Subject: New product: key-wound walking tin robot

Hello,

We sell tin collectables from our own web shop, to adults who keep them on a desk. We'd like a key-wound walking tin robot: a boxy space-age figure with a face, an aerial, and arms that can be posed at elbow and hand. It must lift its feet as it walks, not roll. We expect to sell 100,000 a year.

On one full wind it should cover at least 0.35 m of smooth table and keep going for at least 15 seconds. It must start without a push. Most of our returns are toys that arrive bent or "don't work", so please assume rough customers. Someone will force the key with 0.4 N m when it's fully wound, someone will turn it the wrong way, and someone will push a foot sideways with 5 N. Fingers must not reach the gears.

The figure stands in a carton we already buy, with 140 mm of height, 75 mm of width and 55 mm of depth for it. The key has its own pocket. Figure and key together should stay under 110 g, to keep the parcel in its postage band. The closed carton must survive a drop from 0.8 m with nothing bent or loose. Stock spends weeks in a damp sea container and then lives indoors, and rust on anything the customer sees is a return.

The retail price will be about €30, so we can pay €5.50 ex works, key included.

The maker is a tin-toy press shop. It has no welding or soldering, and its people assemble at benches with hand presses, so nothing may need adjusting by feel.

Could you send us a design we can put to them?

Kind regards,
Product manager

The designer's answer:

**1. What the walk and rough hands demand**

A step of about 10 mm makes 0.35 m into 35 steps. At the 110 g limit the robot weighs 1.08 N. The handling cases are 0.4 N m on a fully wound key, 5 N sideways at a foot, and the parcel drop. With no welding or soldering, everything is held by folded tabs, rivets, staking, press fits or hooks.

**2. Feet that lift without tipping the figure**

- Each leg is rigid. It rides on a crank and slides on a guide 20.2 mm above. A leg with a knee would need another pivot on each side.
- The throw is 1.5 mm. The foot sweeps 1.5 × 75.8 / 20.2 = 5.6 mm each way, and the soles pass 3 mm apart in height. Lifting 110 g takes 1.08 × 1.5 = 1.6 N mm.
- A 2 mm throw would sweep 15 mm and fill 53 of the carton's 55 mm. It would also need a third more torque.
- The soles start 8 mm from the centre line, so a plain sole would let the figure fall inward. Two prongs on each sole reach 3.8 mm past the centre line, and the lifted pair passes over the standing pair.

**3. Legs that need no adjusting**

- Sole, prongs and upright are one stamping of 0.5 mm DC01. Flanges stiffen the upright, from 2.2 mm deep to 4.2 mm beside the crank, where 5 N at the foot gives 5 × 55.6 = 278 N mm.
- The die-cast eccentric is 0.7 mm high and so is the guide's shoulder. The 0.5 mm leg gets 0.2 mm of side play from the pieces themselves.
- The guides are hollow, so the shoulder rod runs through them.

**4. A spring with one turn to spare**

- The mainspring is a strip of 8 × 0.25 mm, about 650 mm long. It gives 206,000 × 0.0104 × 2π / 650 = 21 N mm a turn and 84 N mm at four turns, when the coils close. Bending stress is 84 / (8 × 0.25² / 6) = 1,010 MPa, so it is hardened spring steel.
- The first gear pair is 56:8. The crank gets 84 / 7 = 12 N mm before friction; I estimate 9 after it, against 2.3 to walk. The last turn is too weak to walk on, so three turns count: 3 × 7 × 2 = 42 steps.
- The spring is open. A barrel would add a drum and a lid, and the price speaks against both. The outer end is a closed eye round a bridge of the frame, and the inner end hooks across a flat on the arbor, so a wrong-way turn does not shed it.
- A two-armed spring click drives the main wheel and slips while the key winds.

**5. A pace without a fan**

- A second pair, 40:8, drives a star wheel that rocks a steel pallet. The pallet's inertia holds back the train.
- A fan would be quieter. At about 6 rev/s an 8 mm blade moves at 0.3 m/s and feels some 0.00001 N of air, so it would need more gears.
- Each tooth pushes its horn 39° or more off the pallet's pivot, so the train should start by itself.

**6. Shells from shallow draws**

- Torso and head are two halves each. A torso half is drawn 17 mm deep; a one-piece can, open below, would be 54 mm deep and need several draws.
- The head is separate, so its ears can be clinched on a horn that reaches in through the neck. Two tongues of the torso enter slots in the neck and hold it.
- The sheet is 0.25 mm DC01, tinned and lacquered after forming so that cut edges are covered too.
- Tabs pass through slotted washers on roof and shoulders and are spread. Below, they are wrapped round a red cap.

**7. Arms and aerial that give way in the parcel**

- The arms hang on a loose 2 mm rod that turns and floats 5.85 mm each way. Brass eyelets clamp elbows and wrists by friction.
- The aerial is a coil of 0.4 mm stainless spring wire, hooked under the ears, so it bends and returns.

**8. A key for a heavy hand**

- The arbor's square is 2.8 mm. At 0.4 N m it sees 400 / (0.208 × 2.8³) = 88 MPa in shear.
- The key is one 1.2 mm stamping wrapped into a square socket. It stops where the square ends, nominally 1.5 mm clear of the leg's web. The leg's flanges pass beside the shank, 0.6 mm from it at the end of their swing.
- It comes off for walking and packing, so the right arm can cover the keyhole.

**Making, at 100,000 a year**

- Shells, ears, feet and bottom cap: blanked and drawn, with rounded edges, and with 2° of draft on the side walls of torso and head.
- Arms, legs, motor plates, key, wheels, click and pallet: stamped, and bent where needed. Wheels are brass and the click is spring steel.
- Arbor, shafts, rod, guides and shoulder caps: cold headed, which wastes little metal. The two pinions are hobbed on their shafts.
- Eccentrics: die-cast zinc, because eccentric, flange and keyed hole come out together.
- Mainspring and aerial: coiled.
- Bought: four brass tubular rivets, DIN 7340, 2.5 × 0.3 × 3.

**Assembly and service**

1. Put main wheel, click and sleeve on the arbor, stake the sleeve, and add the spring. Press the other wheels and the pallet on their shafts.
2. Stand the shafts in the frame, add the motor plate, fold the frame's tabs over it and oil the train.
3. Tab cover and foot to each leg. Add cheek, leg and eccentric to each crank end, stake them, and rivet the guides. Slide the rod through.
4. Close the head, hook in the aerial and press on the ears.
5. Lay motor and head in the torso back, close the front, and spread and wrap the tabs.
6. Press the riveted arms on the rod. Wind, test the walk, and pack with the key.

There are no cables. Opening the body means bending its tabs back, so a faulty robot is replaced, not repaired.

**Check against the brief**

The model that follows still has the plain key; it can't be released until the key has its ratchet, as said below.

- Height 140 mm: met, 126 mm over the aerial.
- Width 75 mm: met, 63.5 mm over the shoulder caps, or 65 mm with the rod pushed to one side.
- Depth 55 mm: met, 49 mm with the feet apart and arms hanging.
- Under 110 g: to be weighed; I estimate 85 to 95 g with the plain key, which leaves 15 g for its ratchet.
- Lifts its feet: met, 3 mm between the soles as they pass.
- 0.35 m and 15 s: to be tested; I estimate 0.43 m in 18 s.
- Starts by itself: to be tested.
- Posable elbows and hands: met; each elbow stops when the claw or forearm meets the shoulder cap.
- Gears out of reach: met. The keyhole is 7.4 mm wide, a leg leaves a gap of about 8 mm at most in its opening, and the motor's side plates, whose own windows are 6.6 mm wide, stand between these openings and the gears. All of these are too narrow for an adult's finger.
- 0.4 N m on the key: to be tested. The key's neck is the weak spot, at an estimated 0.5 N m.
- Key turned the wrong way: not met. The spring stays hooked, but a hand that also holds the legs loads the click and the gear teeth directly, and I estimate that the click's arms buckle at 0.2 N m, half of what a rough hand gives. The key needs a ratchet that lets its bow run free backwards and bears 0.4 N m forwards; this adds pieces, cost and weight. The ratchet's teeth, how the bow turns on the shank, and the room in the key's pocket have still to be worked out.
- 5 N at a foot: to be tested; I estimate that leg and motor plate bear 6 N.
- Drop from 0.8 m, and damp freight: to be tested. The aerial is coiled from stainless spring wire, which costs a little more; if it were only blackened, it would be the likeliest visible piece to rust.
- €5.50: not costed. The open spring, headed pins, shallow shells and tabbed joints serve it.
- No welding, soldering or adjusting: met.

Two points stay open until you answer them. There is no stop lever, so a hand must hold the legs while winding; if you don't want that, the motor needs a lever. The loose rod can rattle; if your customers would take that for a loose part, its sideways float must be reduced.

design.py (build123d, millimetres) builds the pieces and their assembly, and ends with product, the parts list, where each made piece names the folder of its shop programs. Its other words: bodies: what moves as one, the first standing still; joins: how the copies of a body hold; joints: a tree, each at 0 in the pose drawn; stops: copies that meet at the end of a range; loops: pins that close a linkage; couples: gears, screws, belts and cables; followers: pushed along until they touch; springs: their two ends; order: each copy with the way it comes from, and how far; show: about six seconds of the product at work; set: formed after fitting; along: threaded on before the wire is fixed; beside: lies by the product; pushed: stays until it is moved on; bends: pressed aside as the other moves; yearly: how many are made in a year; spec: the ratings, loads, sizes and flows of such a product; turn: leaves its place by turning; drives: what moves each axis; tools: tool points with their payload; balances: it walks, flies, swims or balances. Part 1 of 2:

FILE: design.py
"""Key-wound walking tin robot. It faces -y, its left hand is at +x, and all its axes run along x."""

from functools import cache
from math import acos, asin, atan2, cos, degrees, hypot, pi, radians, sin, tan

from build123d import *


# ---- Tinplate and its tabs
TIN = 0.25  # gauge of all shells
TAB_R = 0.15  # inside radius of a folded tab
TAB_W = 3.2
TAB_L = 3.6  # a seam tab, spread from the seam
TAB_END_R = 1.2
TAB_SPREAD = 82  # degrees, after springback
TAB_PLAY = 0.2  # at each side of a tab in its slot
CLOSE_PLAY = 0.1  # at each side of a tab that locates
WASHER_D, WASHER_T, WASHER_SLOT = 5.6, 0.4, 0.65
SIDE_DRAFT = 2

# ---- Torso; its origin lies on the seam, in the underside
TORSO_Z = 31.5
TORSO_W, TORSO_D, TORSO_H = 43, 34, 54
TORSO_R = 2.6
SHOULDER_BEVEL, HIP_BEVEL, BELLY_BEVEL = 4.2, 2, 2
FLANK_BEVEL, CHEST_BEVEL, CORNER_BEVEL = 3.8, 4.6, 5.4
BEAD_W, BEAD_H = 2.2, 0.6  # the raised frames of the chest
PANEL_W, PANEL_H, PANEL_R, PANEL_Z = 29.6, 25.8, 2.4, 18.8  # frames are given by their middle lines
METER_W, METER_H, METER_R, METER_X = 14.4, 10, 1.6, -8.2
DIAL_D, DIAL_X, GAUGE_Z = 10.8, 8.2, 40.6
ROD_HOLE = 3
KEYHOLE = 7.4  # in the right side, behind the claw
NECK_PLAY_X, NECK_GAP = 0.1, 0.7
TONGUE_W, TONGUE_L, TONGUE_SHOULDER = 10.4, 2.6, 0.8  # the shoulders of the tongues bear on the neck
LEG_GAP_X0, LEG_GAP_X1, LEG_GAP_L = 7.6, 16.6, 21  # openings for the legs
BOTTOM_CAP_D, BOTTOM_CAP_H, BOTTOM_CAP_R = 13, 3.6, 2
CAP_TAB_TIP = 1.3  # the bottom tabs are wrapped round the cap, and so far up its wall

# ---- Head; its origin lies on the seam, on the axis of the ears
HEAD_Z = 101.3
HEAD_W, HEAD_D, HEAD_R = 31, 26.8, 1.8
ROOF_Z, EAVES_Z, ROOF_PITCH = 16.2, 11.9, 32
CHIN_Z, CHIN_PITCH = -10.4, 43
CHEEK_BEVEL = 2.3
ROOF_TAB_X = 12.2
NECK_W, NECK_D, NECK_R, NECK_SINK = 23.4, 20.4, 1.6, 2.5
NECK_BLEND = 1
NECK_SLOT_H = 0.4  # once lacquered, it takes a lacquered tongue of the torso
EYE_D, EYE_H, EYE_X, EYE_Z = 9, 1.1, 7.2, 5.2
EYE_RIM_H, EYE_RIM_SLOPE = 0.6, 40
NOSE_W, NOSE_H, NOSE_Z, NOSE_RISE = 6.2, 5.2, -1.3, 1.2
MOUTH_W, MOUTH_H, MOUTH_R, MOUTH_Z = 19.2, 3.6, 0.9, -5.9
LIP_W, LIP_H = 1.3, 0.35
EAR_D, EAR_H, EAR_R = 11, 1.7, 1.1
EAR_BOSS_D, EAR_BOSS_H, EAR_BOSS_SLOPE = 5.4, 0.5, 0.8
EAR_TAB_ANGLE, EAR_TAB_L = 32, 2  # clinched as the ear is pressed home, on a horn that reaches in through the neck
EAR_NOTCH_W = 0.5  # holds the antenna's leg upright
EAR_SLOT_Y, EAR_SLOT_W, EAR_SLOT_H = 5.6, 1.4, 3.6
HOOK_SLOT_W, HOOK_SLOT_H, HOOK_SLOT_Z = 0.5, 1, 0.3  # takes the antenna's hook, under the ear

# ---- Antenna
WIRE_D, COIL_D, COIL_PITCH, COIL_TURNS = 0.4, 7.5, 1.3, 20.5
COIL_Z = 20.5  # above the ears
COIL_LEAD, KNEE_Z, WIRE_R, HOOK_L = 1.5, 12.6, 1.2, 3

# ---- Arms
SHOULDER_Z = 77
ROD_D, ROD_L = 2, 63.5  # the rod lies loose: it turns and floats sideways, and the arms swing with the gait
ROD_END_D = 1.7  # knurled ends, which pass the leg guides; each cap is driven up to the step
LEFT_ELBOW, ARM_HANG = -110, 12
ARM_X, ARM_T, ARM_W, ARM_PITCH = 27.8, 0.5, 12.6, 16.5
CLAW_D, CLAW_DROP, NOTCH_W, NOTCH_DEPTH, CLAW_TIP_R = 17, 3.6, 4.4, 5.6, 0.4
CAP_D, CAP_RIBS, CAP_RIB_DEPTH = 5.2, 24, 0.15
SPIGOT_D, CAP_LIP_D, CAP_LIP_H = 3.2, 4, 0.3  # the cap is riveted through the upper arm
EYELET_D, EYELET_WALL, EYELET_HEAD, EYELET_ROLL, EYELET_RISE = 2.5, 0.3, 4, 3.5, 0.45  # DIN 7340 tubular rivet
RUN = 0.1  # play of a pivot in a pierced hole
PRESS = 0.08  # interference of a driven fit, on the crests of a knurl

# ---- Legs; their origin lies on the robot's centre line, in the underside of the sole
LEG_X, LEG_T, LEG_R = 8, 0.5, 0.4
SOLE_Z = 1.2  # middle of a sole above the floor, when heel or toe stands on it
LEG_W, LEG_FLANGE, FLANGE_Z0, FLANGE_TAPER = 13.2, 2.2, 2.5, 3
THIGH_FLANGE, THIGH_Z0, THIGH_Z1, THIGH_TOP_R = 4.2, 33, 58, 4  # the flanges run on up to the guide, deepest beside window and crank
WINDOW_W, WINDOW_H, WINDOW_R = 8.8, 7.2, 3.2  # lets the arbor pass
SLOT_OVERRUN, SLOT_RIM = 0.3, 1.4  # at the ends of the slot that rides on the guide
GUIDE_D, GUIDE_HEAD_D, GUIDE_HEAD_H, GUIDE_TAIL_D, GUIDE_LIP_D = 3.8, 6.5, 0.6, 3.1, 3.9  # a hollow shoulder rivet in each motor plate
LEG_ROOM = 0.7  # between the faces that guide a leg
RELIEF_W = 0.8  # slits beside the ankle bend
SOLE_L, SOLE_W, SOLE_R = 38, 19, 3.1
PRONG_Y, PRONG_W, PRONG_TIP, PRONG_ROOT = 14, 3.4, -3.8, 7.2
PRONG_DROOP = 1  # brings the tips level with the tabs under the sole
FOOT_H, FOOT_R, FOOT_SKIRT, FOOT_INSET = 10.2, 3, 2, 0.1
FOOT_TOP_L, FOOT_TOP_X0, FOOT_TOP_X1 = 19, 10.4, 20.4
FOOT_TAB_Y, FOOT_TAB_W, FOOT_TAB_L, FOOT_NOTCH = 9.6, 2.6, 2.2, 0.5
FOOT_GAP_X, FOOT_GAP_L = 16.6, 13.4
COVER_X, COVER_R, COVER_Z0, COVER_Z1 = 16, 0.9, 8, 33
COVER_TAB_Z, COVER_TAB_L = 20.4, 2.4

# ---- Clockwork; its pieces are built about z, which lies along x in the robot. All of it is inside the torso
MODULE, PRESSURE_ANGLE, SHIFT, BACKLASH = 0.4, 20, 0.35, 0.05
MAIN_TEETH, CRANK_TEETH, SECOND_TEETH, ESCAPE_TEETH = 56, 8, 40, 8
ARBOR_Z = 44
ESCAPE_BEARING, PALLET_BEARING, PALLET_SPAN = 60, 165, 8.5  # degrees from +y toward +z
PLATE_X, PLATE_T, PLATE_R, END_PLAY = 6.7, 0.5, 0.4, 0.15
PLATE_W, PLATE_WAIST, PLATE_TOP_R, PLATE_CORNER = 29, 26, 5, 1
PLATE_WINDOW_W, PLATE_WINDOW_X, PLATE_WINDOW_R, PLATE_WINDOWS = 6.6, 6.3, 2, ((-10, -1), (3, 16))  # they lighten the plates, and let an oiler reach the train
LUG_W, LUG_H, FLOOR_PLAY = 8, 1.5, 0.25
BRIDGE_Y, BRIDGE_W, BRIDGE_LEVELS = 12, 6, (2, 21)
BRIDGE_TAB_W, BRIDGE_TAB_L, BRIDGE_TAB_R = 3, 2, 1.1
PIVOT_D, PIVOT_END, PIVOT_POINT, PIVOT_PLAY, LEAD_IN = 1.5, 7.6, 0.4, 0.05, 0.2
ARBOR_D, ARBOR_PIVOT_D, ARBOR_END = 3.5, 2, -20
SQUARE, SQUARE_R, KEY_STOP = 2.8, 0.55, -10  # the key's square ends at the round journal, which stops the key clear of the leg
POINT_D, POINT_L = 1.4, 1.5  # the arbor's point finds the key's socket from anywhere in the keyhole
COLLAR_D, COLLAR_X, COLLAR_L = 7.2, -3.3, 1
THRUST_D, WHEEL_SEAT_D, CLICK_SEAT_D, SPRING_SEAT_D = 5, 5.6, 5.2, 5  # the seats step down from the collar, so each piece passes freely to its own
ARBOR_FLAT, HOOK_TIP = 1, 2  # one deep flat, so far from the axis, keys click, sleeve and mainspring
WHEEL_T = 0.6
WHEEL_HOLES, WHEEL_HOLE_D, WHEEL_HOLE_R = 4, 3.8, 4.3  # they lighten the second wheel
SLEEVE_D, SLEEVE_L = 7.8, 0.6
STAKE_D, STAKE_H = 5.8, 0.2  # the end of the click's seat is staked over the sleeve
SPRING_W, SPRING_T = 8, 0.25
SPRING_COILS = ((4, 0.4), (12, 0.5))  # turns and pitch; 4 turns of the key close all coils
SPRING_BEND_R, SPRING_EYE_RETURN = 1, 135
CLICK_T, CLICK_HUB, CLICK_Y, CLICK_W, CLICK_ROOT, CLICK_TIP = 0.2, 7.2, 5.3, 1.8, -3.5, 2.5
CLICK_ANGLE, CLICK_R, CLICK_WINDOWS, CLICK_PLAY, CLICK_RAMP = 4, 1, 4, 0.25, 32
THROW, CRANK_D, CRANK_BODY_D, CRANK_FLAT = 1.5, 2, 2.4, 0.5  # the flats at the two ends lie so far from the axis, on opposite sides
ECCENTRIC_D, FLANGE_T, CHEEK_D, CHEEK_T = 7, 1, 9.6, 0.5
CRANK_HEAD_D, CRANK_HEAD_H = 2.8, 0.35
PINION_X0, PINION_X1 = -4.4, -2.1
ESCAPE_D, ESCAPE_PINION_X0, ESCAPE_PINION_X1, STAR_SEAT_D, STAR_SEAT_L = 2, -5.7, -2.7, 2.3, 1.2
STAR_TEETH, STAR_D, STAR_ROOT_D, STAR_TIP_R, STAR_ROOT_R = 12, 12, 9.8, 0.15, 0.3
PALLET_T, PALLET_W, PALLET_BACK, PALLET_THROAT, PALLET_CORNER = 1.5, 16, 5.4, 2.3, 0.8
HORN_TEETH, HORN_REACH, HORN_R, HORN_ANGLE, HORN_BASE = 2.5, 6, 0.4, 44, 2.6  # a tooth pushes each horn 39 degrees or more off the pallet's pivot, so it starts by itself
PALLET_SHAFT_D, PALLET_SEAT_D, PALLET_COLLAR_D, PALLET_COLLAR_L = 2, 2.2, 3.4, 0.7

KEY_T, KEY_R, KEY_BORE, KEY_SEAM = 1.2, 0.6, 2.95, 0.1  # the shank is wrapped round a square socket for the arbor
KEY_SHANK_L, KEY_NECK_L, KEY_NECK_W = 18, 3.5, 8  # the trough of the neck runs on across the bow as a rib
WING_D, WING_X, WING_Y, WING_HOLE, WING_WAIST = 11, -10, 8, 3, 8.5
KEY_AT = (22, -50)

# ---- Sizes that follow
CRANK_Z = ARBOR_Z + MODULE * (MAIN_TEETH + CRANK_TEETH) / 2
GUIDE_SPAN = SHOULDER_Z - CRANK_Z
LEG_TILT = degrees(atan2(THROW, GUIDE_SPAN))
LEG_L = CRANK_Z - SOLE_Z
ARBOR_AT = Vector()  # places on the side plates
CRANK_AT = Vector(0, CRANK_Z - ARBOR_Z)
ESCAPE_AT = CRANK_AT + Vector(MODULE * (SECOND_TEETH + ESCAPE_TEETH) / 2, 0).rotate(Axis.Z, ESCAPE_BEARING)
PALLET_AT = ESCAPE_AT + Vector(PALLET_SPAN, 0).rotate(Axis.Z, PALLET_BEARING)
ROD_AT = Vector(0, SHOULDER_Z - ARBOR_Z)
THRUST_X = PLATE_X - END_PLAY
WHEEL_X = COLLAR_X + RUN / 2
CLICK_X = WHEEL_X + WHEEL_T + RUN / 2
STAKE_X = CLICK_X + CLICK_T + SLEEVE_L
SPRING_X = STAKE_X + STAKE_H
ECCENTRIC_X = LEG_X - RUN / 2
CRANK_SHOULDER, CRANK_END = ECCENTRIC_X - CHEEK_T, ECCENTRIC_X + LEG_ROOM + FLANGE_T
GUIDE_X = LEG_X + (LEG_T - LEG_ROOM) / 2
PAD_H = GUIDE_X - PLATE_X - PLATE_T
PALLET_X = ESCAPE_PINION_X1 + (WHEEL_T - PALLET_T) / 2
WEB_W = LEG_W - 2 * (LEG_T + LEG_R)
CAP_X = ARM_X + ARM_T
ROD_STEP = ARM_X - CAP_LIP_H
ROD_FLOAT = ARM_X - EYELET_RISE - TORSO_W / 2  # each way, until an elbow's eyelet meets the torso
CAP_L = ROD_L / 2 - CAP_X
NECK_Z = TORSO_Z + TORSO_H - HEAD_Z
FOOT_X0, FOOT_X1 = LEG_X + FOOT_INSET, LEG_X + SOLE_W - FOOT_INSET
CLAW_REACH = ARM_PITCH + CLAW_DROP
ELBOW_RANGE = degrees(acos((((CLAW_D + CAP_D) / 2) ** 2 - CLAW_REACH**2 - ARM_PITCH**2) / (2 * CLAW_REACH * ARM_PITCH)))  # the claw meets the cap
SIDES = (1, -1)
ON_BASE = (Align.CENTER, Align.CENTER, Align.MIN)


# ---------------------------------------------------------------- Shapes that several pieces share
def bent_strip(points, thickness, radius):
    """The section of a strip whose middle line runs through the points, bent to an inside radius."""
    with BuildSketch() as section:
        with BuildLine():
            FilletPolyline(*points, radius=radius + thickness / 2)
        trace(line_width=thickness)
    return section.sketch


def rounded_block(facets, radius, inset):
    """The convex body behind the facets (point, outward normal), with round edges; inset gives the inside of its sheet."""
    with BuildPart() as block:
        Box(200, 200, 200)
        for point, normal in facets:
            split(bisect_by=Plane(point, z_dir=normal).offset(-radius), keep=Keep.BOTTOM)
        offset(amount=radius - inset)
    return block.part


def crown_radius(width, height):
    return (width**2 / 4 + height**2) / (2 * height)


def bead(outline, width, height, inset):
    """A round bead along the outline of a sketch, raised above z = 0."""
    radius = crown_radius(width, height)
    path = outline.wire().moved(Pos(0, 0, height - radius))
    with BuildPart() as ring:
        with BuildSketch(Plane(path @ 0, x_dir=(0, 0, -1), z_dir=path % 0)):
            Circle(radius - inset)
        sweep(path=path)
    return ring.part


def tab_along(points, radii):
    """A tab with a round end that leaves a shell's rim along z, and whose middle line runs on through the points."""
    mid, end = -TIN / 2, Vector(points[-1])
    with BuildPart() as tab:
        with BuildSketch(Plane.YZ):
            with BuildLine():
                FilletPolyline((-1, mid), (mid, mid), *points, radius=[r + TIN / 2 for r in (TAB_R, *radii)])
            trace(line_width=TIN)
        extrude(amount=TAB_W / 2, both=True)
        fillet(tab.edges().sort_by_distance((0, end.X, end.Y)).filter_by(lambda edge: abs(edge.length - TIN) < 1e-3)[:2], TAB_END_R)
    return tab.part


def seam_tab(folded):
    """It passes through a seam washer and is spread over it."""
    turn, knee = radians(TAB_SPREAD if folded else 0), TAB_R + TIN / 2
    leaf = TAB_L - TIN - TAB_R + knee * (pi / 2 - turn)
    corner = Vector(-TIN / 2, WASHER_T - TAB_R + knee * tan(turn / 2))
    end = corner + Vector(-sin(turn), cos(turn)) * (knee * tan(turn / 2) + leaf)
    return tab_along([corner, end], [TAB_R]) if folded else tab_along([end], [])


def cap_tab(folded):
    """It passes through the bottom cap and is wrapped round it."""
    mid, top, side, tip = -TIN / 2, BOTTOM_CAP_H + TIN / 2, -(BOTTOM_CAP_D + TIN) / 2, BOTTOM_CAP_H - BOTTOM_CAP_R - CAP_TAB_TIP
    if folded:
        return tab_along([(mid, top), (side, top), (side, tip)], [TAB_R, BOTTOM_CAP_R])
    return tab_along([(mid, 2 * top - tip + mid - side - (2 - pi / 2) * (TAB_R + BOTTOM_CAP_R + TIN))], [])


def seam_place(x, z, slope):
    """A place on the seam whose z points out of the shell, leaning by slope toward +x."""
    return Pos(x, 0, z) * Rot(0, slope, 0)


SHOULDER_TABS = [seam_place(s * (TORSO_W - SHOULDER_BEVEL) / 2, TORSO_H - SHOULDER_BEVEL / 2, s * 45) for s in SIDES]
BOTTOM_TAB = seam_place(0, 0, 180)
ROOF_TABS = [seam_place(s * ROOF_TAB_X, EAVES_Z + (HEAD_W / 2 - ROOF_TAB_X) * tan(radians(ROOF_PITCH)), s * ROOF_PITCH) for s in SIDES]
TORSO_TABS = [(place, seam_tab) for place in SHOULDER_TABS] + [(BOTTOM_TAB, cap_tab)]
HEAD_TABS = [(place, seam_tab) for place in ROOF_TABS]


def with_tabs(shell, tabs, folded):
    """A half shell with its seam tabs, each given as (place, shape)."""
    with BuildPart() as half:
        add(shell)
        for place, tab in tabs:
            with Locations(place):
                Box(TAB_W, 2 * (TIN + TAB_R), 4 * TIN, mode=Mode.SUBTRACT)
                add(tab(folded))
    return half.part


def gear_outline(teeth, shift):
    """Involute teeth, the first on +x, with radial flanks under the base circle."""
    alpha, pitch_r = radians(PRESSURE_ANGLE), MODULE * teeth / 2
    base_r, tip_r, root_r = pitch_r * cos(alpha), pitch_r + MODULE * (1 + shift), pitch_r - MODULE * (1.25 - shift)
    half_base = (MODULE * (pi / 2 + 2 * shift * tan(alpha)) - BACKLASH) / (2 * pitch_r) + tan(alpha) - alpha
    start_r = max(base_r, root_r)

    def on_flank(r, tooth, side):
        roll = acos(min(base_r / r, 1))
        angle = 2 * pi * tooth / teeth + side * (half_base - tan(roll) + roll)
        return r * cos(angle), r * sin(angle)

    with BuildSketch() as outline:
        with BuildLine():
            for tooth in range(teeth):
                for side in SIDES:
                    ThreePointArc(*(on_flank(start_r + f * (tip_r - start_r), tooth, side) for f in (0, 0.45, 1)))
                    if root_r < base_r:
                        Line(on_flank(root_r, tooth, side), on_flank(base_r, tooth, side))
                RadiusArc(on_flank(tip_r, tooth, -1), on_flank(tip_r, tooth, 1), -tip_r)
                RadiusArc(on_flank(root_r, tooth, 1), on_flank(root_r, tooth + 1, -1), -root_r)
        make_face()
    return outline.sketch


def turned(profile):
    """The body of revolution about z of a half outline (radius, z) that starts and ends on the axis or closes itself."""
    with BuildPart() as body:
        with BuildSketch(Plane.XZ):
            with BuildLine():
                Polyline(*profile, close=True)
            make_face()
        revolve(axis=Axis.Z)
    return body.part


# ---------------------------------------------------------------- Torso
@cache
def torso_form(chest, inset):
    """The drawn form of half the torso, open toward +y: its outside, or with inset its inside."""
    x, y, z = TORSO_W / 2, -TORSO_D / 2, TORSO_H
    facets = [((0, y, 0), (0, -1, 0)), ((0, -y, 0), (0, 1, 0)), ((0, 0, z), (0, 0, 1)), ((0, 0, 0), (0, 0, -1)),
              ((0, y, z - CHEST_BEVEL), (0, -1, 1)), ((0, y, BELLY_BEVEL), (0, -1, -1))]
    for s in SIDES:
        facets += [((s * x, 0, 0), (s, -tan(radians(SIDE_DRAFT)), 0)),
                   ((s * x, 0, z - SHOULDER_BEVEL), (s, 0, 1)),
                   ((s * x, 0, HIP_BEVEL), (s, 0, -1)),
                   ((s * (x - FLANK_BEVEL), y, 0), (s, -1, 0)),
                   ((s * (x - CORNER_BEVEL), y, z - CHEST_BEVEL), (s, -1.4, 1))]
    with BuildPart() as form:
        add(rounded_block(facets, TORSO_R, inset))
        split(bisect_by=Plane.XZ)
        if chest:
            face = Plane.XZ.offset(TORSO_D / 2)
            for place, frame in (((0, PANEL_Z), (PANEL_W, PANEL_H, PANEL_R)), ((METER_X, GAUGE_Z), (METER_W, METER_H, METER_R)), ((DIAL_X, GAUGE_Z), (DIAL_D,))):
                with BuildSketch(mode=Mode.PRIVATE) as outline:
                    RectangleRounded(*frame) if len(frame) > 1 else Circle(DIAL_D / 2)
                with Locations(face.location * Pos(*place)):
                    add(bead(outline.sketch, BEAD_W, BEAD_H, inset))
    return form.part


def neck_opening():
    """The opening in the top of the torso, less the two tongues that hold the head."""
    with BuildSketch() as opening:
        Rectangle(NECK_W + 2 * NECK_PLAY_X, NECK_D + 2 * NECK_GAP)
        with GridLocations(0, NECK_D + 2 * NECK_GAP, 1, 2):
            RectangleRounded(TONGUE_W, 2 * TONGUE_L, TAB_END_R, mode=Mode.SUBTRACT)
            Rectangle(TONGUE_W + 2 * TONGUE_SHOULDER, 2 * NECK_GAP, mode=Mode.SUBTRACT)
    return opening.sketch


def leg_openings():
    """The openings for the legs in the underside, each with a notch for a lug of the motor."""
    with BuildSketch() as openings:
        with GridLocations(LEG_GAP_X0 + LEG_GAP_X1, 0, 2, 1):
            RectangleRounded(LEG_GAP_X1 - LEG_GAP_X0, LEG_GAP_L, 1)
        with GridLocations(2 * LEG_GAP_X0, 0, 2, 1):
            Rectangle(2 * (LEG_GAP_X0 - PLATE_X + TAB_PLAY), LUG_W + 2 * TAB_PLAY)
    return openings.sketch


ROD_HOLE_Z = SHOULDER_Z - TORSO_Z - (ROD_HOLE - ROD_D - RUN) / 2  # the shell hangs on the rod by the top of this hole


def torso_half(chest, folded):
    with BuildPart() as shell:
        add(torso_form(chest, 0))
        add(torso_form(chest, TIN), mode=Mode.SUBTRACT)
        with BuildSketch(Plane.XY.offset(TORSO_H)):
            add(neck_opening())
        with BuildSketch(Plane.XY):
            add(leg_openings())
        extrude(amount=1, both=True, mode=Mode.SUBTRACT)
        with BuildSketch(Plane.YZ):
            with Locations((0, ROD_HOLE_Z)):
                Circle(ROD_HOLE / 2)
        extrude(amount=TORSO_W, both=True, mode=Mode.SUBTRACT)
        with BuildSketch(Plane.YZ):
            with Locations((0, ARBOR_Z - TORSO_Z)):
                Circle(KEYHOLE / 2)
        extrude(amount=-TORSO_W if chest else TORSO_W, mode=Mode.SUBTRACT)
    return with_tabs(shell.part, TORSO_TABS, folded)


def make_torso_front(folded=True):
    return torso_half(True, folded)


def make_torso_back(folded=True):
    return torso_half(False, folded)


def washer_slot():
    with BuildSketch() as slot:
        RectangleRounded(TAB_W + 2 * CLOSE_PLAY, WASHER_SLOT, 0.2)
    return slot.sketch


def make_seam_washer():
    with BuildPart() as washer:
        with BuildSketch():
            Circle(WASHER_D / 2)
            add(washer_slot(), mode=Mode.SUBTRACT)
        extrude(amount=WASHER_T)
    return washer.part


def bottom_cap_form(inset):
    with BuildPart() as form:
        Cylinder(BOTTOM_CAP_D / 2 - inset, BOTTOM_CAP_H - inset, align=ON_BASE)
        fillet(form.edges().sort_by(Axis.Z)[-1], BOTTOM_CAP_R - inset)
    return form.part


def make_bottom_cap():
    with BuildPart() as cap:
        add(bottom_cap_form(0))
        add(bottom_cap_form(TIN), mode=Mode.SUBTRACT)
        extrude(washer_slot(), amount=BOTTOM_CAP_H, mode=Mode.SUBTRACT)
    return cap.part


# ---------------------------------------------------------------- Head
def eye_form(inset):
    """A shallow dome on a sloping rim, raised above z = 0."""
    slope = radians(EYE_RIM_SLOPE)
    ball = crown_radius(EYE_D - 2 * EYE_RIM_H / tan(slope), EYE_H - EYE_RIM_H)
    base = EYE_D / 2 + 2 * TIN / tan(slope) - inset / sin(slope)
    with BuildPart() as eye:
        with Locations((0, 0, -2 * TIN)):
            Cone(base, 0, base * tan(slope), align=ON_BASE)
        with Locations((0, 0, EYE_H - ball)):
            Sphere(ball - inset, mode=Mode.INTERSECT)
    return eye.part


def nose_form(inset):
    """A three-sided pyramid on z = 0, with its base along x."""
    tip = Vector(0, NOSE_H / 3, NOSE_RISE)
    corners = [Vector(-NOSE_W / 2, 0), Vector(NOSE_W / 2, 0), Vector(0, NOSE_H)]
    facets = [(tip, (b - a).cross(tip - a)) for a, b in zip(corners, corners[1:] + corners[:1])]
    return rounded_block(facets + [((0, 0, -1.5), (0, 0, -1))], 2 * TIN, inset)


@cache
def head_form(face, inset):
    """The drawn form of half the head with its neck, open toward +y: its outside, or with inset its inside."""
    x, y = HEAD_W / 2, -HEAD_D / 2
    roof, chin = 1 / tan(radians(ROOF_PITCH)), -1 / tan(radians(CHIN_PITCH))
    walls = [(Vector(0, y), Vector(0, -1))]
    facets = [((0, -y, 0), (0, 1, 0)), ((0, 0, ROOF_Z), (0, 0, 1)), ((0, 0, NECK_Z), (0, 0, -1))]
    for s in SIDES:
        walls += [(Vector(s * x, 0), Vector(s, 0)), (Vector(s * (x - CHEEK_BEVEL), y), Vector(s, -1).normalized())]
        facets += [((s * x, 0, 0), (s, -tan(radians(SIDE_DRAFT)), 0))]
    for point, way in walls:
        facets += [(point, way), (point + Vector(0, 0, EAVES_Z), way + Vector(0, 0, roof)), (point + Vector(0, 0, CHIN_Z), way + Vector(0, 0, chin))]
    with BuildPart() as form:
        add(rounded_block(facets, HEAD_R, inset))
        with BuildSketch(Plane.XY.offset(CHIN_Z)):
            RectangleRounded(NECK_W - 2 * inset, NECK_D - 2 * inset, NECK_R - inset)
        extrude(amount=NECK_Z - NECK_SINK - CHIN_Z)
        fillet(form.edges(Select.NEW), NECK_BLEND + inset)
        split(bisect_by=Plane.XZ)
        if face:
            front = Plane.XZ.offset(HEAD_D / 2).location
            with BuildSketch(mode=Mode.PRIVATE) as lips:
                RectangleRounded(MOUTH_W, MOUTH_H, MOUTH_R)
            with Locations(*(front * Pos(s * EYE_X, EYE_Z) for s in SIDES)):
                add(eye_form(inset))
            with Locations(front * Pos(0, NOSE_Z)):
                add(nose_form(inset))
            with Locations(front * Pos(0, MOUTH_Z)):
                add(bead(lips.sketch, LIP_W, LIP_H, inset))
    return form.part


NECK_SLOT_Z = NECK_Z - NECK_SLOT_H / 2  # the head hangs on the tongues by the top of its slots


def hook_slots():
    with BuildPart() as slots:
        with BuildSketch(Plane.YZ):
            with Locations((0, HOOK_SLOT_Z)):
                SlotOverall(HOOK_SLOT_H, HOOK_SLOT_W, rotation=90)
        extrude(amount=HEAD_W, both=True)
    return slots.part


def head_half(face, folded):
    with BuildPart() as shell:
        add(head_form(face, 0))
        add(head_form(face, TIN), mode=Mode.SUBTRACT)
        add(hook_slots(), mode=Mode.SUBTRACT)
        with BuildSketch(Plane.YZ):
            with Locations((-EAR_SLOT_Y, 0)):
                Rectangle(EAR_SLOT_W, EAR_SLOT_H)
        extrude(amount=HEAD_W, both=True, mode=Mode.SUBTRACT)
        with BuildSketch(Plane.XZ):
            with Locations((0, NECK_SLOT_Z)):
                Rectangle(TONGUE_W + 2 * CLOSE_PLAY, NECK_SLOT_H)
        extrude(amount=HEAD_D, mode=Mode.SUBTRACT)
    return with_tabs(shell.part, HEAD_TABS, folded)


def make_head_front(folded=True):
    return head_half(True, folded)


def make_head_back(folded=True):
    return head_half(False, folded)


def ear_form(inset):
    slope = atan2(EAR_BOSS_H, EAR_BOSS_SLOPE)
    boss_r, top = EAR_BOSS_D / 2 - inset * tan(slope / 2), EAR_H - inset
    with BuildPart() as form:
        with BuildSketch(Plane.XZ) as half:
            with BuildLine():
                FilletPolyline((EAR_D / 2 - inset, 0), (EAR_D / 2 - inset, top), (boss_r + EAR_BOSS_SLOPE, top), (boss_r, top + EAR_BOSS_H), (0, top + EAR_BOSS_H),
                               radius=(EAR_R - inset, EAR_R / 2 + inset, EAR_R - inset))
                Polyline((0, top + EAR_BOSS_H), (0, 0), (EAR_D / 2 - inset, 0))
            make_face()
        revolve(axis=Axis.Z)
    return form.part


COIL_OVERRUN = degrees(asin(COIL_D / 2 / COIL_Z))  # each leg of the antenna leaves the coil aimed at its ear


def ear_notches():
    """One takes the antenna's leg, so that the rim seats on the head; with two, the ear fits either way round."""
    with BuildPart() as notches:
        Box(2 * EAR_D, EAR_NOTCH_W, 2 * WIRE_D, rotation=(0, 0, -COIL_OVERRUN))
    return notches.part


def make_ear(folded=True):
    r = (EAR_D - TIN) / 2
    depth = r * tan(radians(SIDE_DRAFT)) + 1.5 * TIN  # to the middle of the tab inside the head
    with BuildPart() as ear:
        add(ear_form(0))
        add(ear_form(TIN), mode=Mode.SUBTRACT)
        add(ear_notches(), mode=Mode.SUBTRACT)
        for turn in (90, 270):
            with BuildSketch(Plane.XZ.rotated((0, 0, turn - EAR_TAB_ANGLE / 2))):
                if folded:
                    add(bent_strip([(r, 0), (r, -depth), (r - EAR_TAB_L, -depth)], TIN, TAB_R))
                else:
                    with Locations((r, 0)):
                        Rectangle(TIN, depth + EAR_TAB_L * (1 - EAR_TAB_L / r / 2) - TAB_R, align=(Align.CENTER, Align.MAX))
            revolve(axis=Axis.Z, revolution_arc=EAR_TAB_ANGLE)
    return ear.part


COIL_SWEEP = 360 * COIL_TURNS + 2 * COIL_OVERRUN


def antenna_coil():
    length = COIL_PITCH * COIL_SWEEP / 360
    with BuildLine() as coil:
        Helix(COIL_PITCH, length, COIL_D / 2, lefthand=True)
    return coil.edge().moved(Plane((-length / 2, 0, COIL_Z), x_dir=Vector(0, -1, 0).rotate(Axis.X, COIL_OVERRUN), z_dir=(1, 0, 0)).location)


def antenna_leg(coil, side):
    """The corners of a leg, from the coil to the end of its hook."""
    at, x = (1 + side) / 2, side * (HEAD_W + WIRE_D) / 2
    end = coil @ at
    return [end, end + (coil % at) * side * COIL_LEAD, Vector(x, end.Y * KNEE_Z / end.Z, KNEE_Z), Vector(x, 0, 0), Vector(x - side * HOOK_L, 0, 0)]


def make_antenna():
    coil, turns = antenna_coil(), round(2 * COIL_TURNS)
    with BuildLine() as path:
        add([coil.trim(k / turns, (k + 1) / turns) for k in range(turns)])
        for side in SIDES:
            FilletPolyline(*antenna_leg(coil, side), radius=WIRE_R)
    wire = Wire.combine(path.edges(), tol=1e-3)[0]
    with BuildPart() as antenna:
        with BuildSketch(Plane(wire @ 0, z_dir=wire % 0)):
            Circle(WIRE_D / 2)
        sweep(path=wire)
    return antenna.part


# ---------------------------------------------------------------- Arms
def rod_profile():
    end = [(ROD_D / 2, ROD_STEP), (ROD_END_D / 2, ROD_STEP), (ROD_END_D / 2, ROD_L / 2 - LEAD_IN), (ROD_END_D / 2 - LEAD_IN, ROD_L / 2), (0, ROD_L / 2)]
    return [(r, -z) for r, z in end[::-1]] + end


def make_shoulder_rod():
    return turned(rod_profile())


def cap_outline():
    """The straight knurl of a shoulder cap."""
    return [tuple(Vector(CAP_D / 2 - CAP_RIB_DEPTH * (k % 2), 0).rotate(Axis.Z, k * 180 / CAP_RIBS))[:2] for k in range(2 * CAP_RIBS)]


CAP_BORE = ROD_END_D - PRESS
CAP_TAIL = CAP_LIP_H * (CAP_LIP_D**2 - CAP_BORE**2) / (SPIGOT_D**2 - CAP_BORE**2)  # the lip before it is rolled over


def make_shoulder_cap(staked=True):
    """Its lip is rolled over the upper arm, and clamps it as the eyelets clamp the other plates."""
    with BuildPart() as cap:
        with BuildSketch():
            Polygon(*cap_outline(), align=None)
        extrude(amount=CAP_L)
        with Locations((0, 0, -ARM_T)):
            Cylinder(SPIGOT_D / 2, ARM_T, align=ON_BASE)
            Cylinder((CAP_LIP_D if staked else SPIGOT_D) / 2, CAP_LIP_H if staked else CAP_TAIL, align=(Align.CENTER, Align.CENTER, Align.MAX))
        Hole(CAP_BORE / 2)
    return cap.part


def arm_link(top_hole):
    with BuildPart() as link:
        with BuildSketch():
            with Locations((0, -ARM_PITCH / 2)):
                SlotCenterToCenter(ARM_PITCH, ARM_W, rotation=90)
            Circle(top_hole / 2, mode=Mode.SUBTRACT)
            with Locations((0, -ARM_PITCH)):
                Circle((EYELET_D + RUN) / 2, mode=Mode.SUBTRACT)
        extrude(amount=ARM_T)
    return link.part


def make_upper_arm():
    return arm_link(SPIGOT_D + RUN)


def make_forearm():
    return arm_link(EYELET_D + RUN)


def make_claw():
    with BuildPart() as claw:
        with BuildSketch() as outline:
            with Locations((0, -CLAW_DROP)):
                Circle(CLAW_D / 2)
            with Locations((0, -CLAW_DROP - CLAW_D / 2)):
                SlotOverall(2 * NOTCH_DEPTH, NOTCH_W, rotation=90, mode=Mode.SUBTRACT)
            fillet(outline.vertices().group_by(Axis.Y)[0], CLAW_TIP_R)
            Circle((EYELET_D + RUN) / 2, mode=Mode.SUBTRACT)
        extrude(amount=ARM_T)
    return claw.part


def make_eyelet():
    """As set: the flange lies on z = 0 and the rolled end under two arm plates."""
    bore, grip = EYELET_D / 2 - EYELET_WALL, 2 * ARM_T
    with BuildPart() as eyelet:
        add(turned([(bore, EYELET_RISE), (EYELET_HEAD / 2, EYELET_RISE), (EYELET_HEAD / 2, 0), (EYELET_D / 2, 0), (EYELET_D / 2, -grip),
                    (EYELET_ROLL / 2, -grip), (EYELET_ROLL / 2, -grip - EYELET_RISE), (bore, -grip - EYELET_RISE)]))
        rims = eyelet.edges().filter_by(GeomType.CIRCLE).group_by(Axis.Z)
        fillet(rims[0] + rims[-1], 0.8 * EYELET_RISE)
    return eyelet.part


# ---------------------------------------------------------------- Legs
def sole_outline():
    """The sole as far as the roots of its prongs and the bend of the leg."""
    with BuildSketch() as sole:
        with Locations((LEG_X + SOLE_W / 2, 0)):
            RectangleRounded(SOLE_W, SOLE_L, SOLE_R)
            with GridLocations(SOLE_W, 2 * FOOT_TAB_Y, 2, 2):
                Rectangle(2 * FOOT_NOTCH, FOOT_TAB_W + 2 * TAB_PLAY, mode=Mode.SUBTRACT)
        with Locations((LEG_X, 0)):
            Rectangle(2 * (LEG_T + LEG_R), WEB_W, mode=Mode.SUBTRACT)
            with GridLocations(0, WEB_W + RELIEF_W, 1, 2):
                SlotOverall(2 * (LEG_T + LEG_R + RELIEF_W), RELIEF_W, mode=Mode.SUBTRACT)
            with GridLocations(0, 2 * PRONG_Y, 1, 2):
                Rectangle(2 * (LEG_X - PRONG_ROOT), PRONG_W)
    return sole.sketch


def prong_outline():
    """Both prongs, from their roots on x = 0."""
    with BuildSketch() as prongs:
        with GridLocations(0, 2 * PRONG_Y, 1, 2):
            SlotOverall(2 * (PRONG_ROOT - PRONG_TIP), PRONG_W)
        split(bisect_by=Plane.YZ, keep=Keep.BOTTOM)
    return prongs.sketch


GUIDE_LEVEL = LEG_L + GUIDE_SPAN
FLANGE_EDGE = [(LEG_T + LEG_R, FLANGE_Z0), (LEG_FLANGE, FLANGE_Z0 + FLANGE_TAPER), (LEG_FLANGE, THIGH_Z0), (THIGH_FLANGE, THIGH_Z0 + FLANGE_TAPER),
               (THIGH_FLANGE, THIGH_Z1), (LEG_FLANGE, GUIDE_LEVEL)]  # depth and height


def web_outline():
    """The upright strip, across and up from the sole's underside."""
    stroke = 2 * (THROW + SLOT_OVERRUN)
    top = GUIDE_LEVEL + (stroke + GUIDE_D + RUN) / 2 + SLOT_RIM
    with BuildSketch() as web:
        with Locations((0, LEG_T + LEG_R)):
            Rectangle(WEB_W, top - LEG_T - LEG_R, align=(Align.CENTER, Align.MIN))
        fillet(web.vertices().group_by(Axis.Y)[-1], THIGH_TOP_R)
        with Locations((0, LEG_L)):
            Circle(ECCENTRIC_D / 2 + RUN / 2, mode=Mode.SUBTRACT)
        with Locations((0, GUIDE_LEVEL)):
            SlotCenterToCenter(stroke, GUIDE_D + RUN, rotation=90, mode=Mode.SUBTRACT)
        with Locations((0, LEG_L - CRANK_AT.Y)):
            RectangleRounded(WINDOW_W, WINDOW_H, WINDOW_R, mode=Mode.SUBTRACT)
    return web.sketch


COVER_SLOT_Y = WEB_W / 2 - TIN - TAB_R  # the cover's tabs pass through windows in the bends of the flanges


def make_leg():
    mid, corner = LEG_X + LEG_T / 2, LEG_T + LEG_R
    with BuildPart() as leg:
        with BuildSketch():  # flanges
            add(bent_strip([(LEG_X + THIGH_FLANGE, (LEG_W - LEG_T) / 2), (mid, (LEG_W - LEG_T) / 2), (mid, (LEG_T - LEG_W) / 2), (LEG_X + THIGH_FLANGE, (LEG_T - LEG_W) / 2)], LEG_T, LEG_R))
            Rectangle(4 * LEG_X, WEB_W, mode=Mode.SUBTRACT)
        extrude(amount=GUIDE_LEVEL)
        with BuildSketch(Plane.XZ):
            Polygon((LEG_X, FLANGE_Z0), *((LEG_X + depth, z) for depth, z in FLANGE_EDGE), (LEG_X, GUIDE_LEVEL), align=None)
        extrude(amount=LEG_W, both=True, mode=Mode.INTERSECT)
        with BuildSketch(Plane.YZ.offset(LEG_X)):  # strip
            add(web_outline())
        extrude(amount=LEG_T, dir=(1, 0, 0))
        with BuildSketch(Plane.XZ):  # ankle bend
            add(bent_strip([(mid, 2 * corner), (mid, LEG_T / 2), (LEG_X + 2 * corner, LEG_T / 2)], LEG_T, LEG_R))
        extrude(amount=WEB_W / 2, both=True)
        extrude(sole_outline(), amount=LEG_T, dir=(0, 0, 1))
        with BuildSketch(Plane(Pos(PRONG_ROOT, 0, 0) * Rot(0, -PRONG_DROOP, 0))):
            add(prong_outline())
            with GridLocations(0, 2 * PRONG_Y, 1, 2):
                Rectangle(RUN, PRONG_W)
        extrude(amount=LEG_T)
        with Locations(*((LEG_X, s * (COVER_SLOT_Y + 1), COVER_TAB_Z) for s in SIDES)):
            Box(2 * (corner + RUN), 2, TAB_W + 2 * TAB_PLAY, mode=Mode.SUBTRACT)
    return leg.part


GUIDE_BORE = ROD_D + RUN
GUIDE_TAIL = CAP_LIP_H * (GUIDE_LIP_D**2 - GUIDE_BORE**2) / (GUIDE_TAIL_D**2 - GUIDE_BORE**2)  # the lip before it is rolled over


def guide_profile(staked):
    bore, tail, top = GUIDE_BORE / 2, GUIDE_TAIL_D / 2, LEG_ROOM + GUIDE_HEAD_H
    end = -PLATE_T - (CAP_LIP_H if staked else GUIDE_TAIL)
    lip = [(GUIDE_LIP_D / 2, end), (GUIDE_LIP_D / 2, -PLATE_T), (tail, -PLATE_T)] if staked else [(tail, end)]
    return [(bore, end), *lip, (tail, 0), (GUIDE_D / 2, 0), (GUIDE_D / 2, LEG_ROOM), (GUIDE_HEAD_D / 2, LEG_ROOM), (GUIDE_HEAD_D / 2, top), (bore + PIVOT_POINT, top), (bore, top - PIVOT_POINT)]


def make_leg_guide(staked=True):
    """Riveted home on its shoulder, which sets the leg's side play; the shoulder rod floats in its bore."""
    return turned(guide_profile(staked))


def make_leg_cover(folded=True):
    y, seat, back = (WEB_W - TIN) / 2, LEG_X + LEG_T, LEG_X - TIN / 2
    with BuildPart() as cover:
        with BuildSketch(Plane.XY.offset(COVER_Z0)):
            add(bent_strip([(seat, y), (COVER_X - TIN / 2, y), (COVER_X - TIN / 2, -y), (seat, -y)], TIN, COVER_R))
        extrude(amount=COVER_Z1 - COVER_Z0, dir=(0, 0, 1))
        with BuildSketch(Plane.XY.offset(COVER_TAB_Z)):
            for s in SIDES:
                if folded:
                    add(bent_strip([(seat, s * y), (back, s * y), (back, s * (y - COVER_TAB_L))], TIN, TAB_R))
                else:
                    with Locations((seat, s * y)):
                        Rectangle(COVER_TAB_FLAT, TIN, align=(Align.MAX, Align.CENTER))
        extrude(amount=TAB_W / 2, both=True)
    return cover.part


COVER_TAB_FLAT = LEG_T + TIN / 2 + COVER_TAB_L - (2 - pi / 2) * (TAB_R + TIN / 2)


@cache
def foot_form(inset):
    """The drawn form of a foot, on z = 0."""
    y, rise = SOLE_L / 2 - FOOT_INSET, FOOT_H - FOOT_SKIRT
    facets = [((0, 0, FOOT_H), (0, 0, 1)), ((0, 0, -2 * FOOT_R), (0, 0, -1))]
    for point, way, lean in (((FOOT_X0, 0), (-1, 0), FOOT_TOP_X0 - FOOT_X0), ((FOOT_X1, 0), (1, 0), FOOT_X1 - FOOT_TOP_X1),
                             ((0, y), (0, 1), y - FOOT_TOP_L / 2), ((0, -y), (0, -1), y - FOOT_TOP_L / 2)):
        facets += [((*point, 0), (*way, 0)), ((*point, FOOT_SKIRT), (*way, lean / rise))]
    with BuildPart() as form:
        add(rounded_block(facets, FOOT_R, inset))
        split(bisect_by=Plane.XY)
    return form.part


def make_foot(folded=True):
    under = -LEG_T - TIN / 2
    with BuildPart() as foot:
        add(foot_form(0))
        add(foot_form(TIN), mode=Mode.SUBTRACT)
        Box(2 * FOOT_GAP_X, FOOT_GAP_L, 3 * FOOT_H, mode=Mode.SUBTRACT)
        with BuildSketch(*(Plane.XZ.offset(s * FOOT_TAB_Y) for s in SIDES)):
            for x, way in ((FOOT_X0 + TIN / 2, 1), (FOOT_X1 - TIN / 2, -1)):
                if folded:
                    add(bent_strip([(x, 0), (x, under), (x + way * FOOT_TAB_L, under)], TIN, TAB_R))
                else:
                    with Locations((x, 0)):
                        Rectangle(TIN, FOOT_TAB_L - under - (2 - pi / 2) * (TAB_R + TIN / 2), align=(Align.CENTER, Align.MAX))
        extrude(amount=FOOT_TAB_W / 2, both=True)
    return foot.part


# ---------------------------------------------------------------- Clockwork
FRAME_W = 2 * (BRIDGE_Y - PLATE_R)
BRIDGE_TAB_FLAT = 1.5 * PLATE_T + BRIDGE_TAB_L - (2 - pi / 2) * PLATE_T


def plate_outline(width, arbor_d):
    """A side plate about the arbor: its lug lies in a notch of the torso's floor, and its top carries a leg guide."""
    floor = TORSO_Z + TIN + FLOOR_PLAY - ARBOR_Z
    with BuildSketch() as plate:
        with BuildLine():
            FilletPolyline((0, floor), (width / 2, floor), (width / 2, PLATE_WAIST), (PLATE_TOP_R, ROD_AT.Y - PLATE_TOP_R / 2), (PLATE_TOP_R, ROD_AT.Y + PLATE_TOP_R), (0, ROD_AT.Y + PLATE_TOP_R),
                           radius=(PLATE_CORNER, PLATE_CORNER, PLATE_CORNER, PLATE_TOP_R - PLATE_CORNER))
            mirror(about=Plane.YZ)
        make_face()
        with Locations((0, floor)):
            RectangleRounded(LUG_W, 2 * LUG_H, PLATE_R)
        for place, shaft in ((ARBOR_AT, arbor_d), (CRANK_AT, CRANK_D), (ESCAPE_AT, PIVOT_D), (PALLET_AT, PIVOT_D)):
            with Locations(place):
                Circle((shaft + PIVOT_PLAY) / 2, mode=Mode.SUBTRACT)
        for low, high in PLATE_WINDOWS:
            with Locations(*((s * PLATE_WINDOW_X, (low + high) / 2) for s in SIDES)):
                RectangleRounded(PLATE_WINDOW_W, high - low, PLATE_WINDOW_R, mode=Mode.SUBTRACT)
    return plate.sketch


def with_pad(outline, side):
    """The plate about z = 0, with the pad that is embossed toward that side for the leg to run on."""
    with BuildPart() as plate:
        extrude(outline, amount=PLATE_T / 2, both=True)
        for level, mode in ((PLATE_T / 2, Mode.ADD), (-PLATE_T / 2, Mode.SUBTRACT)):
            with Locations(Plane(ROD_AT, z_dir=(0, 0, side)).offset(level)):
                Cone(GUIDE_HEAD_D / 2 + PAD_H, GUIDE_HEAD_D / 2, PAD_H, align=ON_BASE, mode=mode)
        with Locations(ROD_AT):
            Hole((GUIDE_TAIL_D + RUN) / 2)
    return plate.part


def make_motor_frame(folded=True):
    """The left plate, with four bridges whose round-ended tabs pass through the right plate."""
    y, outside = BRIDGE_Y + PLATE_T / 2, -PLATE_X - 1.5 * PLATE_T
    levels = [Plane.XZ.offset(-level) for level in BRIDGE_LEVELS]
    with BuildPart() as frame:
        with Locations((0, 0, PLATE_X + PLATE_T / 2)):
            add(with_pad(plate_outline(FRAME_W, ARBOR_PIVOT_D), 1))
        with BuildSketch(*levels):
            for s in SIDES:
                add(bent_strip([(s * (BRIDGE_Y - 1), PLATE_X + PLATE_T / 2), (s * y, PLATE_X + PLATE_T / 2), (s * y, -PLATE_X)], PLATE_T, PLATE_R))
        extrude(amount=BRIDGE_W / 2, both=True)
        with BuildSketch(*levels):
            for s in SIDES:
                if folded:
                    add(bent_strip([(s * y, -PLATE_X), (s * y, outside), (s * (y - BRIDGE_TAB_L), outside)], PLATE_T, PLATE_T / 2))
                else:
                    with Locations((s * y, -PLATE_X)):
                        Rectangle(PLATE_T, BRIDGE_TAB_FLAT, align=(Align.CENTER, Align.MAX))
        extrude(amount=BRIDGE_TAB_W / 2, both=True)
        corners = frame.edges().filter_by(Axis.Z if folded else Axis.X).group_by(Axis.Z)[0]
        fillet(corners, BRIDGE_TAB_R)
    return frame.part

def motor_plate_outline():
    with BuildSketch() as plate:
        add(plate_outline(PLATE_W, ARBOR_D))
        with Locations(*((s * (BRIDGE_Y + PLATE_T / 2), level) for s in SIDES for level in BRIDGE_LEVELS)):
            Rectangle(PLATE_T + 2 * TAB_PLAY, BRIDGE_TAB_W + RUN, mode=Mode.SUBTRACT)
    return plate.sketch


def make_motor_plate():
    return with_pad(motor_plate_outline(), -1)


STAKE_TAIL = STAKE_H * (STAKE_D**2 - SPRING_SEAT_D**2) / (CLICK_SEAT_D**2 - SPRING_SEAT_D**2)  # the lip before it is staked


def arbor_profile(staked, pivot_d=ARBOR_PIVOT_D):
    """The arbor before its square and its flat are formed."""
    r, pivot, back = ARBOR_D / 2, pivot_d / 2, COLLAR_X - COLLAR_L
    lip_end = SPRING_X if staked else STAKE_X + STAKE_TAIL
    seat = [(CLICK_SEAT_D, CLICK_X, STAKE_X), (STAKE_D, STAKE_X, lip_end)] if staked else [(CLICK_SEAT_D, CLICK_X, lip_end)]
    steps = [(THRUST_D, -THRUST_X, back), (COLLAR_D, back, COLLAR_X), (WHEEL_SEAT_D, COLLAR_X, CLICK_X), *seat, (SPRING_SEAT_D, lip_end, THRUST_X - PIVOT_POINT)]
    return [(0, ARBOR_END), (POINT_D / 2, ARBOR_END), (r, ARBOR_END + POINT_L), (r, -THRUST_X), *((d / 2, x) for d, *ends in steps for x in ends),
            (SPRING_SEAT_D / 2 - PIVOT_POINT, THRUST_X), (pivot, THRUST_X), (pivot, PIVOT_END - PIVOT_POINT), (pivot - PIVOT_POINT, PIVOT_END), (0, PIVOT_END)]


HOOK_NOSE = Vector(SPRING_BEND_R - SPRING_SEAT_D / 2, 0)


def arbor_flat():
    """What the flat leaves of the seats. It starts at a round nose, over which the mainspring hooks."""
    with BuildSketch() as left:
        with Locations((-SPRING_SEAT_D / 2, -ARBOR_FLAT)):
            RectangleRounded(COLLAR_D, COLLAR_D, SPRING_BEND_R, align=Align.MIN)
    return left.sketch


def keyed_hole():
    with BuildSketch() as hole:
        Circle((CLICK_SEAT_D + PIVOT_PLAY) / 2)
        split(bisect_by=Plane.XZ.offset(ARBOR_FLAT + PIVOT_PLAY / 2), keep=Keep.BOTTOM)
    return hole.sketch


def key_square():
    with BuildSketch() as section:
        RectangleRounded(SQUARE, SQUARE, SQUARE_R)
    return section.sketch


def formed(profile, sections):
    """A round shaft that is formed to each (section, from, to) over part of its length."""
    with BuildPart() as shaft:
        add(turned(profile))
        for section, start, end in sections:
            with BuildSketch(Plane.XY.offset(start)):
                Circle(COLLAR_D)
                add(section, mode=Mode.SUBTRACT)
            extrude(amount=end - start, dir=(0, 0, 1), mode=Mode.SUBTRACT)
    return shaft.part


def make_winding_arbor(staked=True):
    return formed(arbor_profile(staked), [(key_square(), ARBOR_END, KEY_STOP), (arbor_flat(), CLICK_X, THRUST_X)])


SPRING_EYE_LEAN = degrees(asin(2 * SPRING_BEND_R / hypot(BRIDGE_W, PLATE_T)) - atan2(PLATE_T, BRIDGE_W))  # the eye bears on both edges of its bridge


def mainspring_moves():
    """The strip from its inner end: (straight length) or (radius, clockwise angle)."""
    bend, first = SPRING_BEND_R + SPRING_T / 2, (SPRING_SEAT_D + SPRING_T) / 2
    hook = [(SPRING_START.X - HOOK_NOSE.X,), (bend, 90)]
    rises = [pitch / 2 for turns, pitch in SPRING_COILS for _ in range(2 * turns)]
    reaches = [first + sum(rises[:k]) for k in range(len(rises))]
    lean = radians(SPRING_EYE_LEAN)
    edge = Vector(BRIDGE_Y + reaches[-1], BRIDGE_LEVELS[0] + BRIDGE_W / 2).rotate(Axis.Z, SPRING_EYE_LEAN)  # the bridge's upper edge from the last half coil, across and along the eye
    last = (edge.X - SPRING_T / 2) / (1 + cos(lean))
    coils = [((a + b) / 2, 180) for a, b in zip(reaches, reaches[1:])] + [(last, 180 - SPRING_EYE_LEAN)]
    eye = [(edge.Y - last * sin(lean),), (bend, -180), (BRIDGE_W * cos(lean) - PLATE_T * sin(lean),), (bend, -SPRING_EYE_RETURN)]
    return hook + coils + eye


SPRING_START = Vector(HOOK_TIP, -ARBOR_FLAT - SPRING_T / 2)


def make_mainspring():
    """Let down. The inner end hooks across the arbor's flat, where the first coil shuts it in; the outer end is a closed eye round the front bridge.
    The eye leans so that it can't rock under torque, which keeps the coils off the crankshaft and its pinion."""
    with BuildPart() as spring:
        with BuildLine() as path:
            at, way = SPRING_START, Vector(-1, 0)
            for size, *angle in mainspring_moves():
                part = JernArc(at, way, size, -angle[0]) if angle else Line(at, at + way * size)
                at, way = part @ 1, part % 1
        with BuildSketch(Plane.YZ.offset(SPRING_START.X)):
            with Locations((SPRING_START.Y, SPRING_W / 2)):
                Rectangle(SPRING_T, SPRING_W)
        sweep(path=path.wire())
    return spring.part


CLICK_KNEE = CLICK_ROOT + CLICK_T


def click_window():
    """It follows the arm's circle. Its square end takes the drive, and its radial end ramps the arm out."""
    outer = hypot(CLICK_TIP, CLICK_Y + CLICK_W / 2) + CLICK_PLAY
    with BuildSketch() as window:
        Circle(outer)
        Circle(CLICK_Y - CLICK_W / 2 - CLICK_PLAY, mode=Mode.SUBTRACT)
        Polygon((0, 0), (CLICK_TIP, 0), (CLICK_TIP, outer + 1), (-(outer + 1) * tan(radians(CLICK_RAMP)), outer + 1), align=None, mode=Mode.INTERSECT)
        fillet(window.vertices(), CLICK_PLAY)
    return window.sketch


def make_main_wheel():
    with BuildPart() as wheel:
        with BuildSketch():
            add(gear_outline(MAIN_TEETH, -SHIFT))
            Circle((WHEEL_SEAT_D + PIVOT_PLAY) / 2, mode=Mode.SUBTRACT)
            with PolarLocations(0, CLICK_WINDOWS, start_angle=-180 / MAIN_TEETH):
                add(click_window(), mode=Mode.SUBTRACT)
        extrude(amount=WHEEL_T, dir=(0, 0, 1))
    return wheel.part


def click_hub():
    """The flat middle of the click, as far as the roots of its two arms."""
    inner, top = CLICK_ROOT - 1, CLICK_Y + CLICK_W / 2
    with BuildSketch() as hub:
        with BuildLine():
            for s in SIDES:
                corners = [(CLICK_ROOT, top), (inner - CLICK_W, top), (inner - CLICK_W, -CLICK_HUB / 2), (-inner, -CLICK_HUB / 2), (-inner, CLICK_W - top), (-CLICK_ROOT, CLICK_W - top)]
                FilletPolyline(*((s * x, s * y) for x, y in corners), radius=(CLICK_W, CLICK_W, CLICK_PLAY, CLICK_PLAY))
                Line((s * CLICK_ROOT, s * top), (s * CLICK_ROOT, s * (top - CLICK_W)))
        make_face()
        add(keyed_hole(), mode=Mode.SUBTRACT)
    return hub.sketch


def make_click():
    """Two spring arms that drop into the main wheel's windows: they drive it, and slip while the key winds."""
    lean, mid, arm = radians(CLICK_ANGLE), CLICK_T / 2, CLICK_TIP - CLICK_KNEE
    with BuildPart() as click:
        extrude(click_hub(), amount=CLICK_T, dir=(0, 0, 1))
        for turn in (0, 180):
            with BuildSketch(Plane.XZ.rotated((0, 0, turn)).offset(-CLICK_Y)):
                add(bent_strip([(CLICK_ROOT - 1, mid), (CLICK_KNEE, mid), (CLICK_KNEE + arm * cos(lean), mid - arm * sin(lean))], CLICK_T, CLICK_R))
            extrude(amount=CLICK_W / 2, both=True)
    return click.part


def make_arbor_sleeve():
    """Staked on its seat, it clamps the click beside the main wheel."""
    with BuildPart() as sleeve:
        with BuildSketch():
            Circle(SLEEVE_D / 2)
            add(keyed_hole(), mode=Mode.SUBTRACT)
        extrude(amount=SLEEVE_L, dir=(0, 0, 1))
    return sleeve.part


def crank_section(play=0):
    """Round with one flat, so that an eccentric goes on one way only."""
    with BuildSketch() as section:
        Circle((CRANK_D + play) / 2)
        split(bisect_by=Plane.YZ.offset(-CRANK_FLAT - play / 2))
    return section.sketch


CRANK_TAIL = CRANK_HEAD_H * pi * CRANK_HEAD_D**2 / 4 / crank_section().area  # a head before it is staked


def crank_profile(end, middle=()):
    """The crankshaft before its flats are formed, with the given outline in its middle."""
    half = [(CRANK_BODY_D / 2, THRUST_X - LEAD_IN), ((CRANK_BODY_D - RUN) / 2, THRUST_X), (CRANK_D / 2, THRUST_X), (CRANK_D / 2, end - LEAD_IN), (CRANK_D / 2 - LEAD_IN, end), (0, end)]
    return [(r, -z) for r, z in half[::-1]] + list(middle) + half


def make_crankshaft(staked=True):
    """Its pinion is cut on it; the second wheel is driven on a knurl, up to the teeth."""
    end = CRANK_END + (CRANK_HEAD_H if staked else CRANK_TAIL)
    with BuildPart() as shaft:
        add(formed(crank_profile(end), [(crank_section(), CRANK_SHOULDER, end), (crank_section().rotate(Axis.Z, 180), -end, -CRANK_SHOULDER)]))
        with BuildSketch(Plane.XY.offset(PINION_X0)):
            add(gear_outline(CRANK_TEETH, SHIFT))
        extrude(amount=PINION_X1 - PINION_X0, dir=(0, 0, 1))
        if staked:
            with Locations(*((0, 0, s * (CRANK_END + CRANK_HEAD_H / 2)) for s in SIDES)):
                Cylinder(CRANK_HEAD_D / 2, CRANK_HEAD_H)
    return shaft.part


def make_second_wheel():
    with BuildPart() as wheel:
        with BuildSketch():
            add(gear_outline(SECOND_TEETH, -SHIFT))
            Circle((CRANK_BODY_D - PRESS) / 2, mode=Mode.SUBTRACT)
            with PolarLocations(WHEEL_HOLE_R, WHEEL_HOLES):
                Circle(WHEEL_HOLE_D / 2, mode=Mode.SUBTRACT)
        extrude(amount=WHEEL_T, dir=(0, 0, 1))
    return wheel.part


def crank_disc():
    """A disc that is keyed on the crankshaft's flat, one throw off its centre."""
    with BuildSketch() as disc:
        with Locations((THROW, 0)):
            Circle(CHEEK_D / 2)
        add(crank_section(RUN / 2), mode=Mode.SUBTRACT)
    return disc.sketch


def make_crank_eccentric():
    """Eccentric and outer cheek in one; the eccentric's height sets the leg's side play."""
    with BuildPart() as eccentric:
        with BuildSketch(Plane.XY.offset(LEG_ROOM)):
            add(crank_disc())
        extrude(amount=FLANGE_T, dir=(0, 0, 1))
        with Locations((THROW, 0)):
            Cylinder(ECCENTRIC_D / 2, LEG_ROOM, align=ON_BASE)
        chamfer(eccentric.edges().sort_by(Axis.Z)[0], LEAD_IN)
        extrude(crank_section(RUN / 2), amount=LEG_ROOM, dir=(0, 0, 1), mode=Mode.SUBTRACT)
    return eccentric.part


def make_crank_cheek():
    with BuildPart() as cheek:
        extrude(crank_disc(), amount=CHEEK_T, dir=(0, 0, 1))
    return cheek.part


def pivoted(diameter, middle):
    """The half outline of a shaft between the plates, with a pointed pivot at each end and the given outline in its middle."""
    end = [(0, PIVOT_END), (PIVOT_D / 2 - PIVOT_POINT, PIVOT_END), (PIVOT_D / 2, PIVOT_END - PIVOT_POINT), (PIVOT_D / 2, THRUST_X), (diameter / 2, THRUST_X)]
    return [(r, -z) for r, z in end] + [(diameter / 2, middle[0][1]), *middle, (diameter / 2, middle[-1][1])] + end[::-1]


STAR_SEAT = [(STAR_SEAT_D / 2, ESCAPE_PINION_X1), (STAR_SEAT_D / 2, ESCAPE_PINION_X1 + STAR_SEAT_L - LEAD_IN), (STAR_SEAT_D / 2 - LEAD_IN / 2, ESCAPE_PINION_X1 + STAR_SEAT_L)]
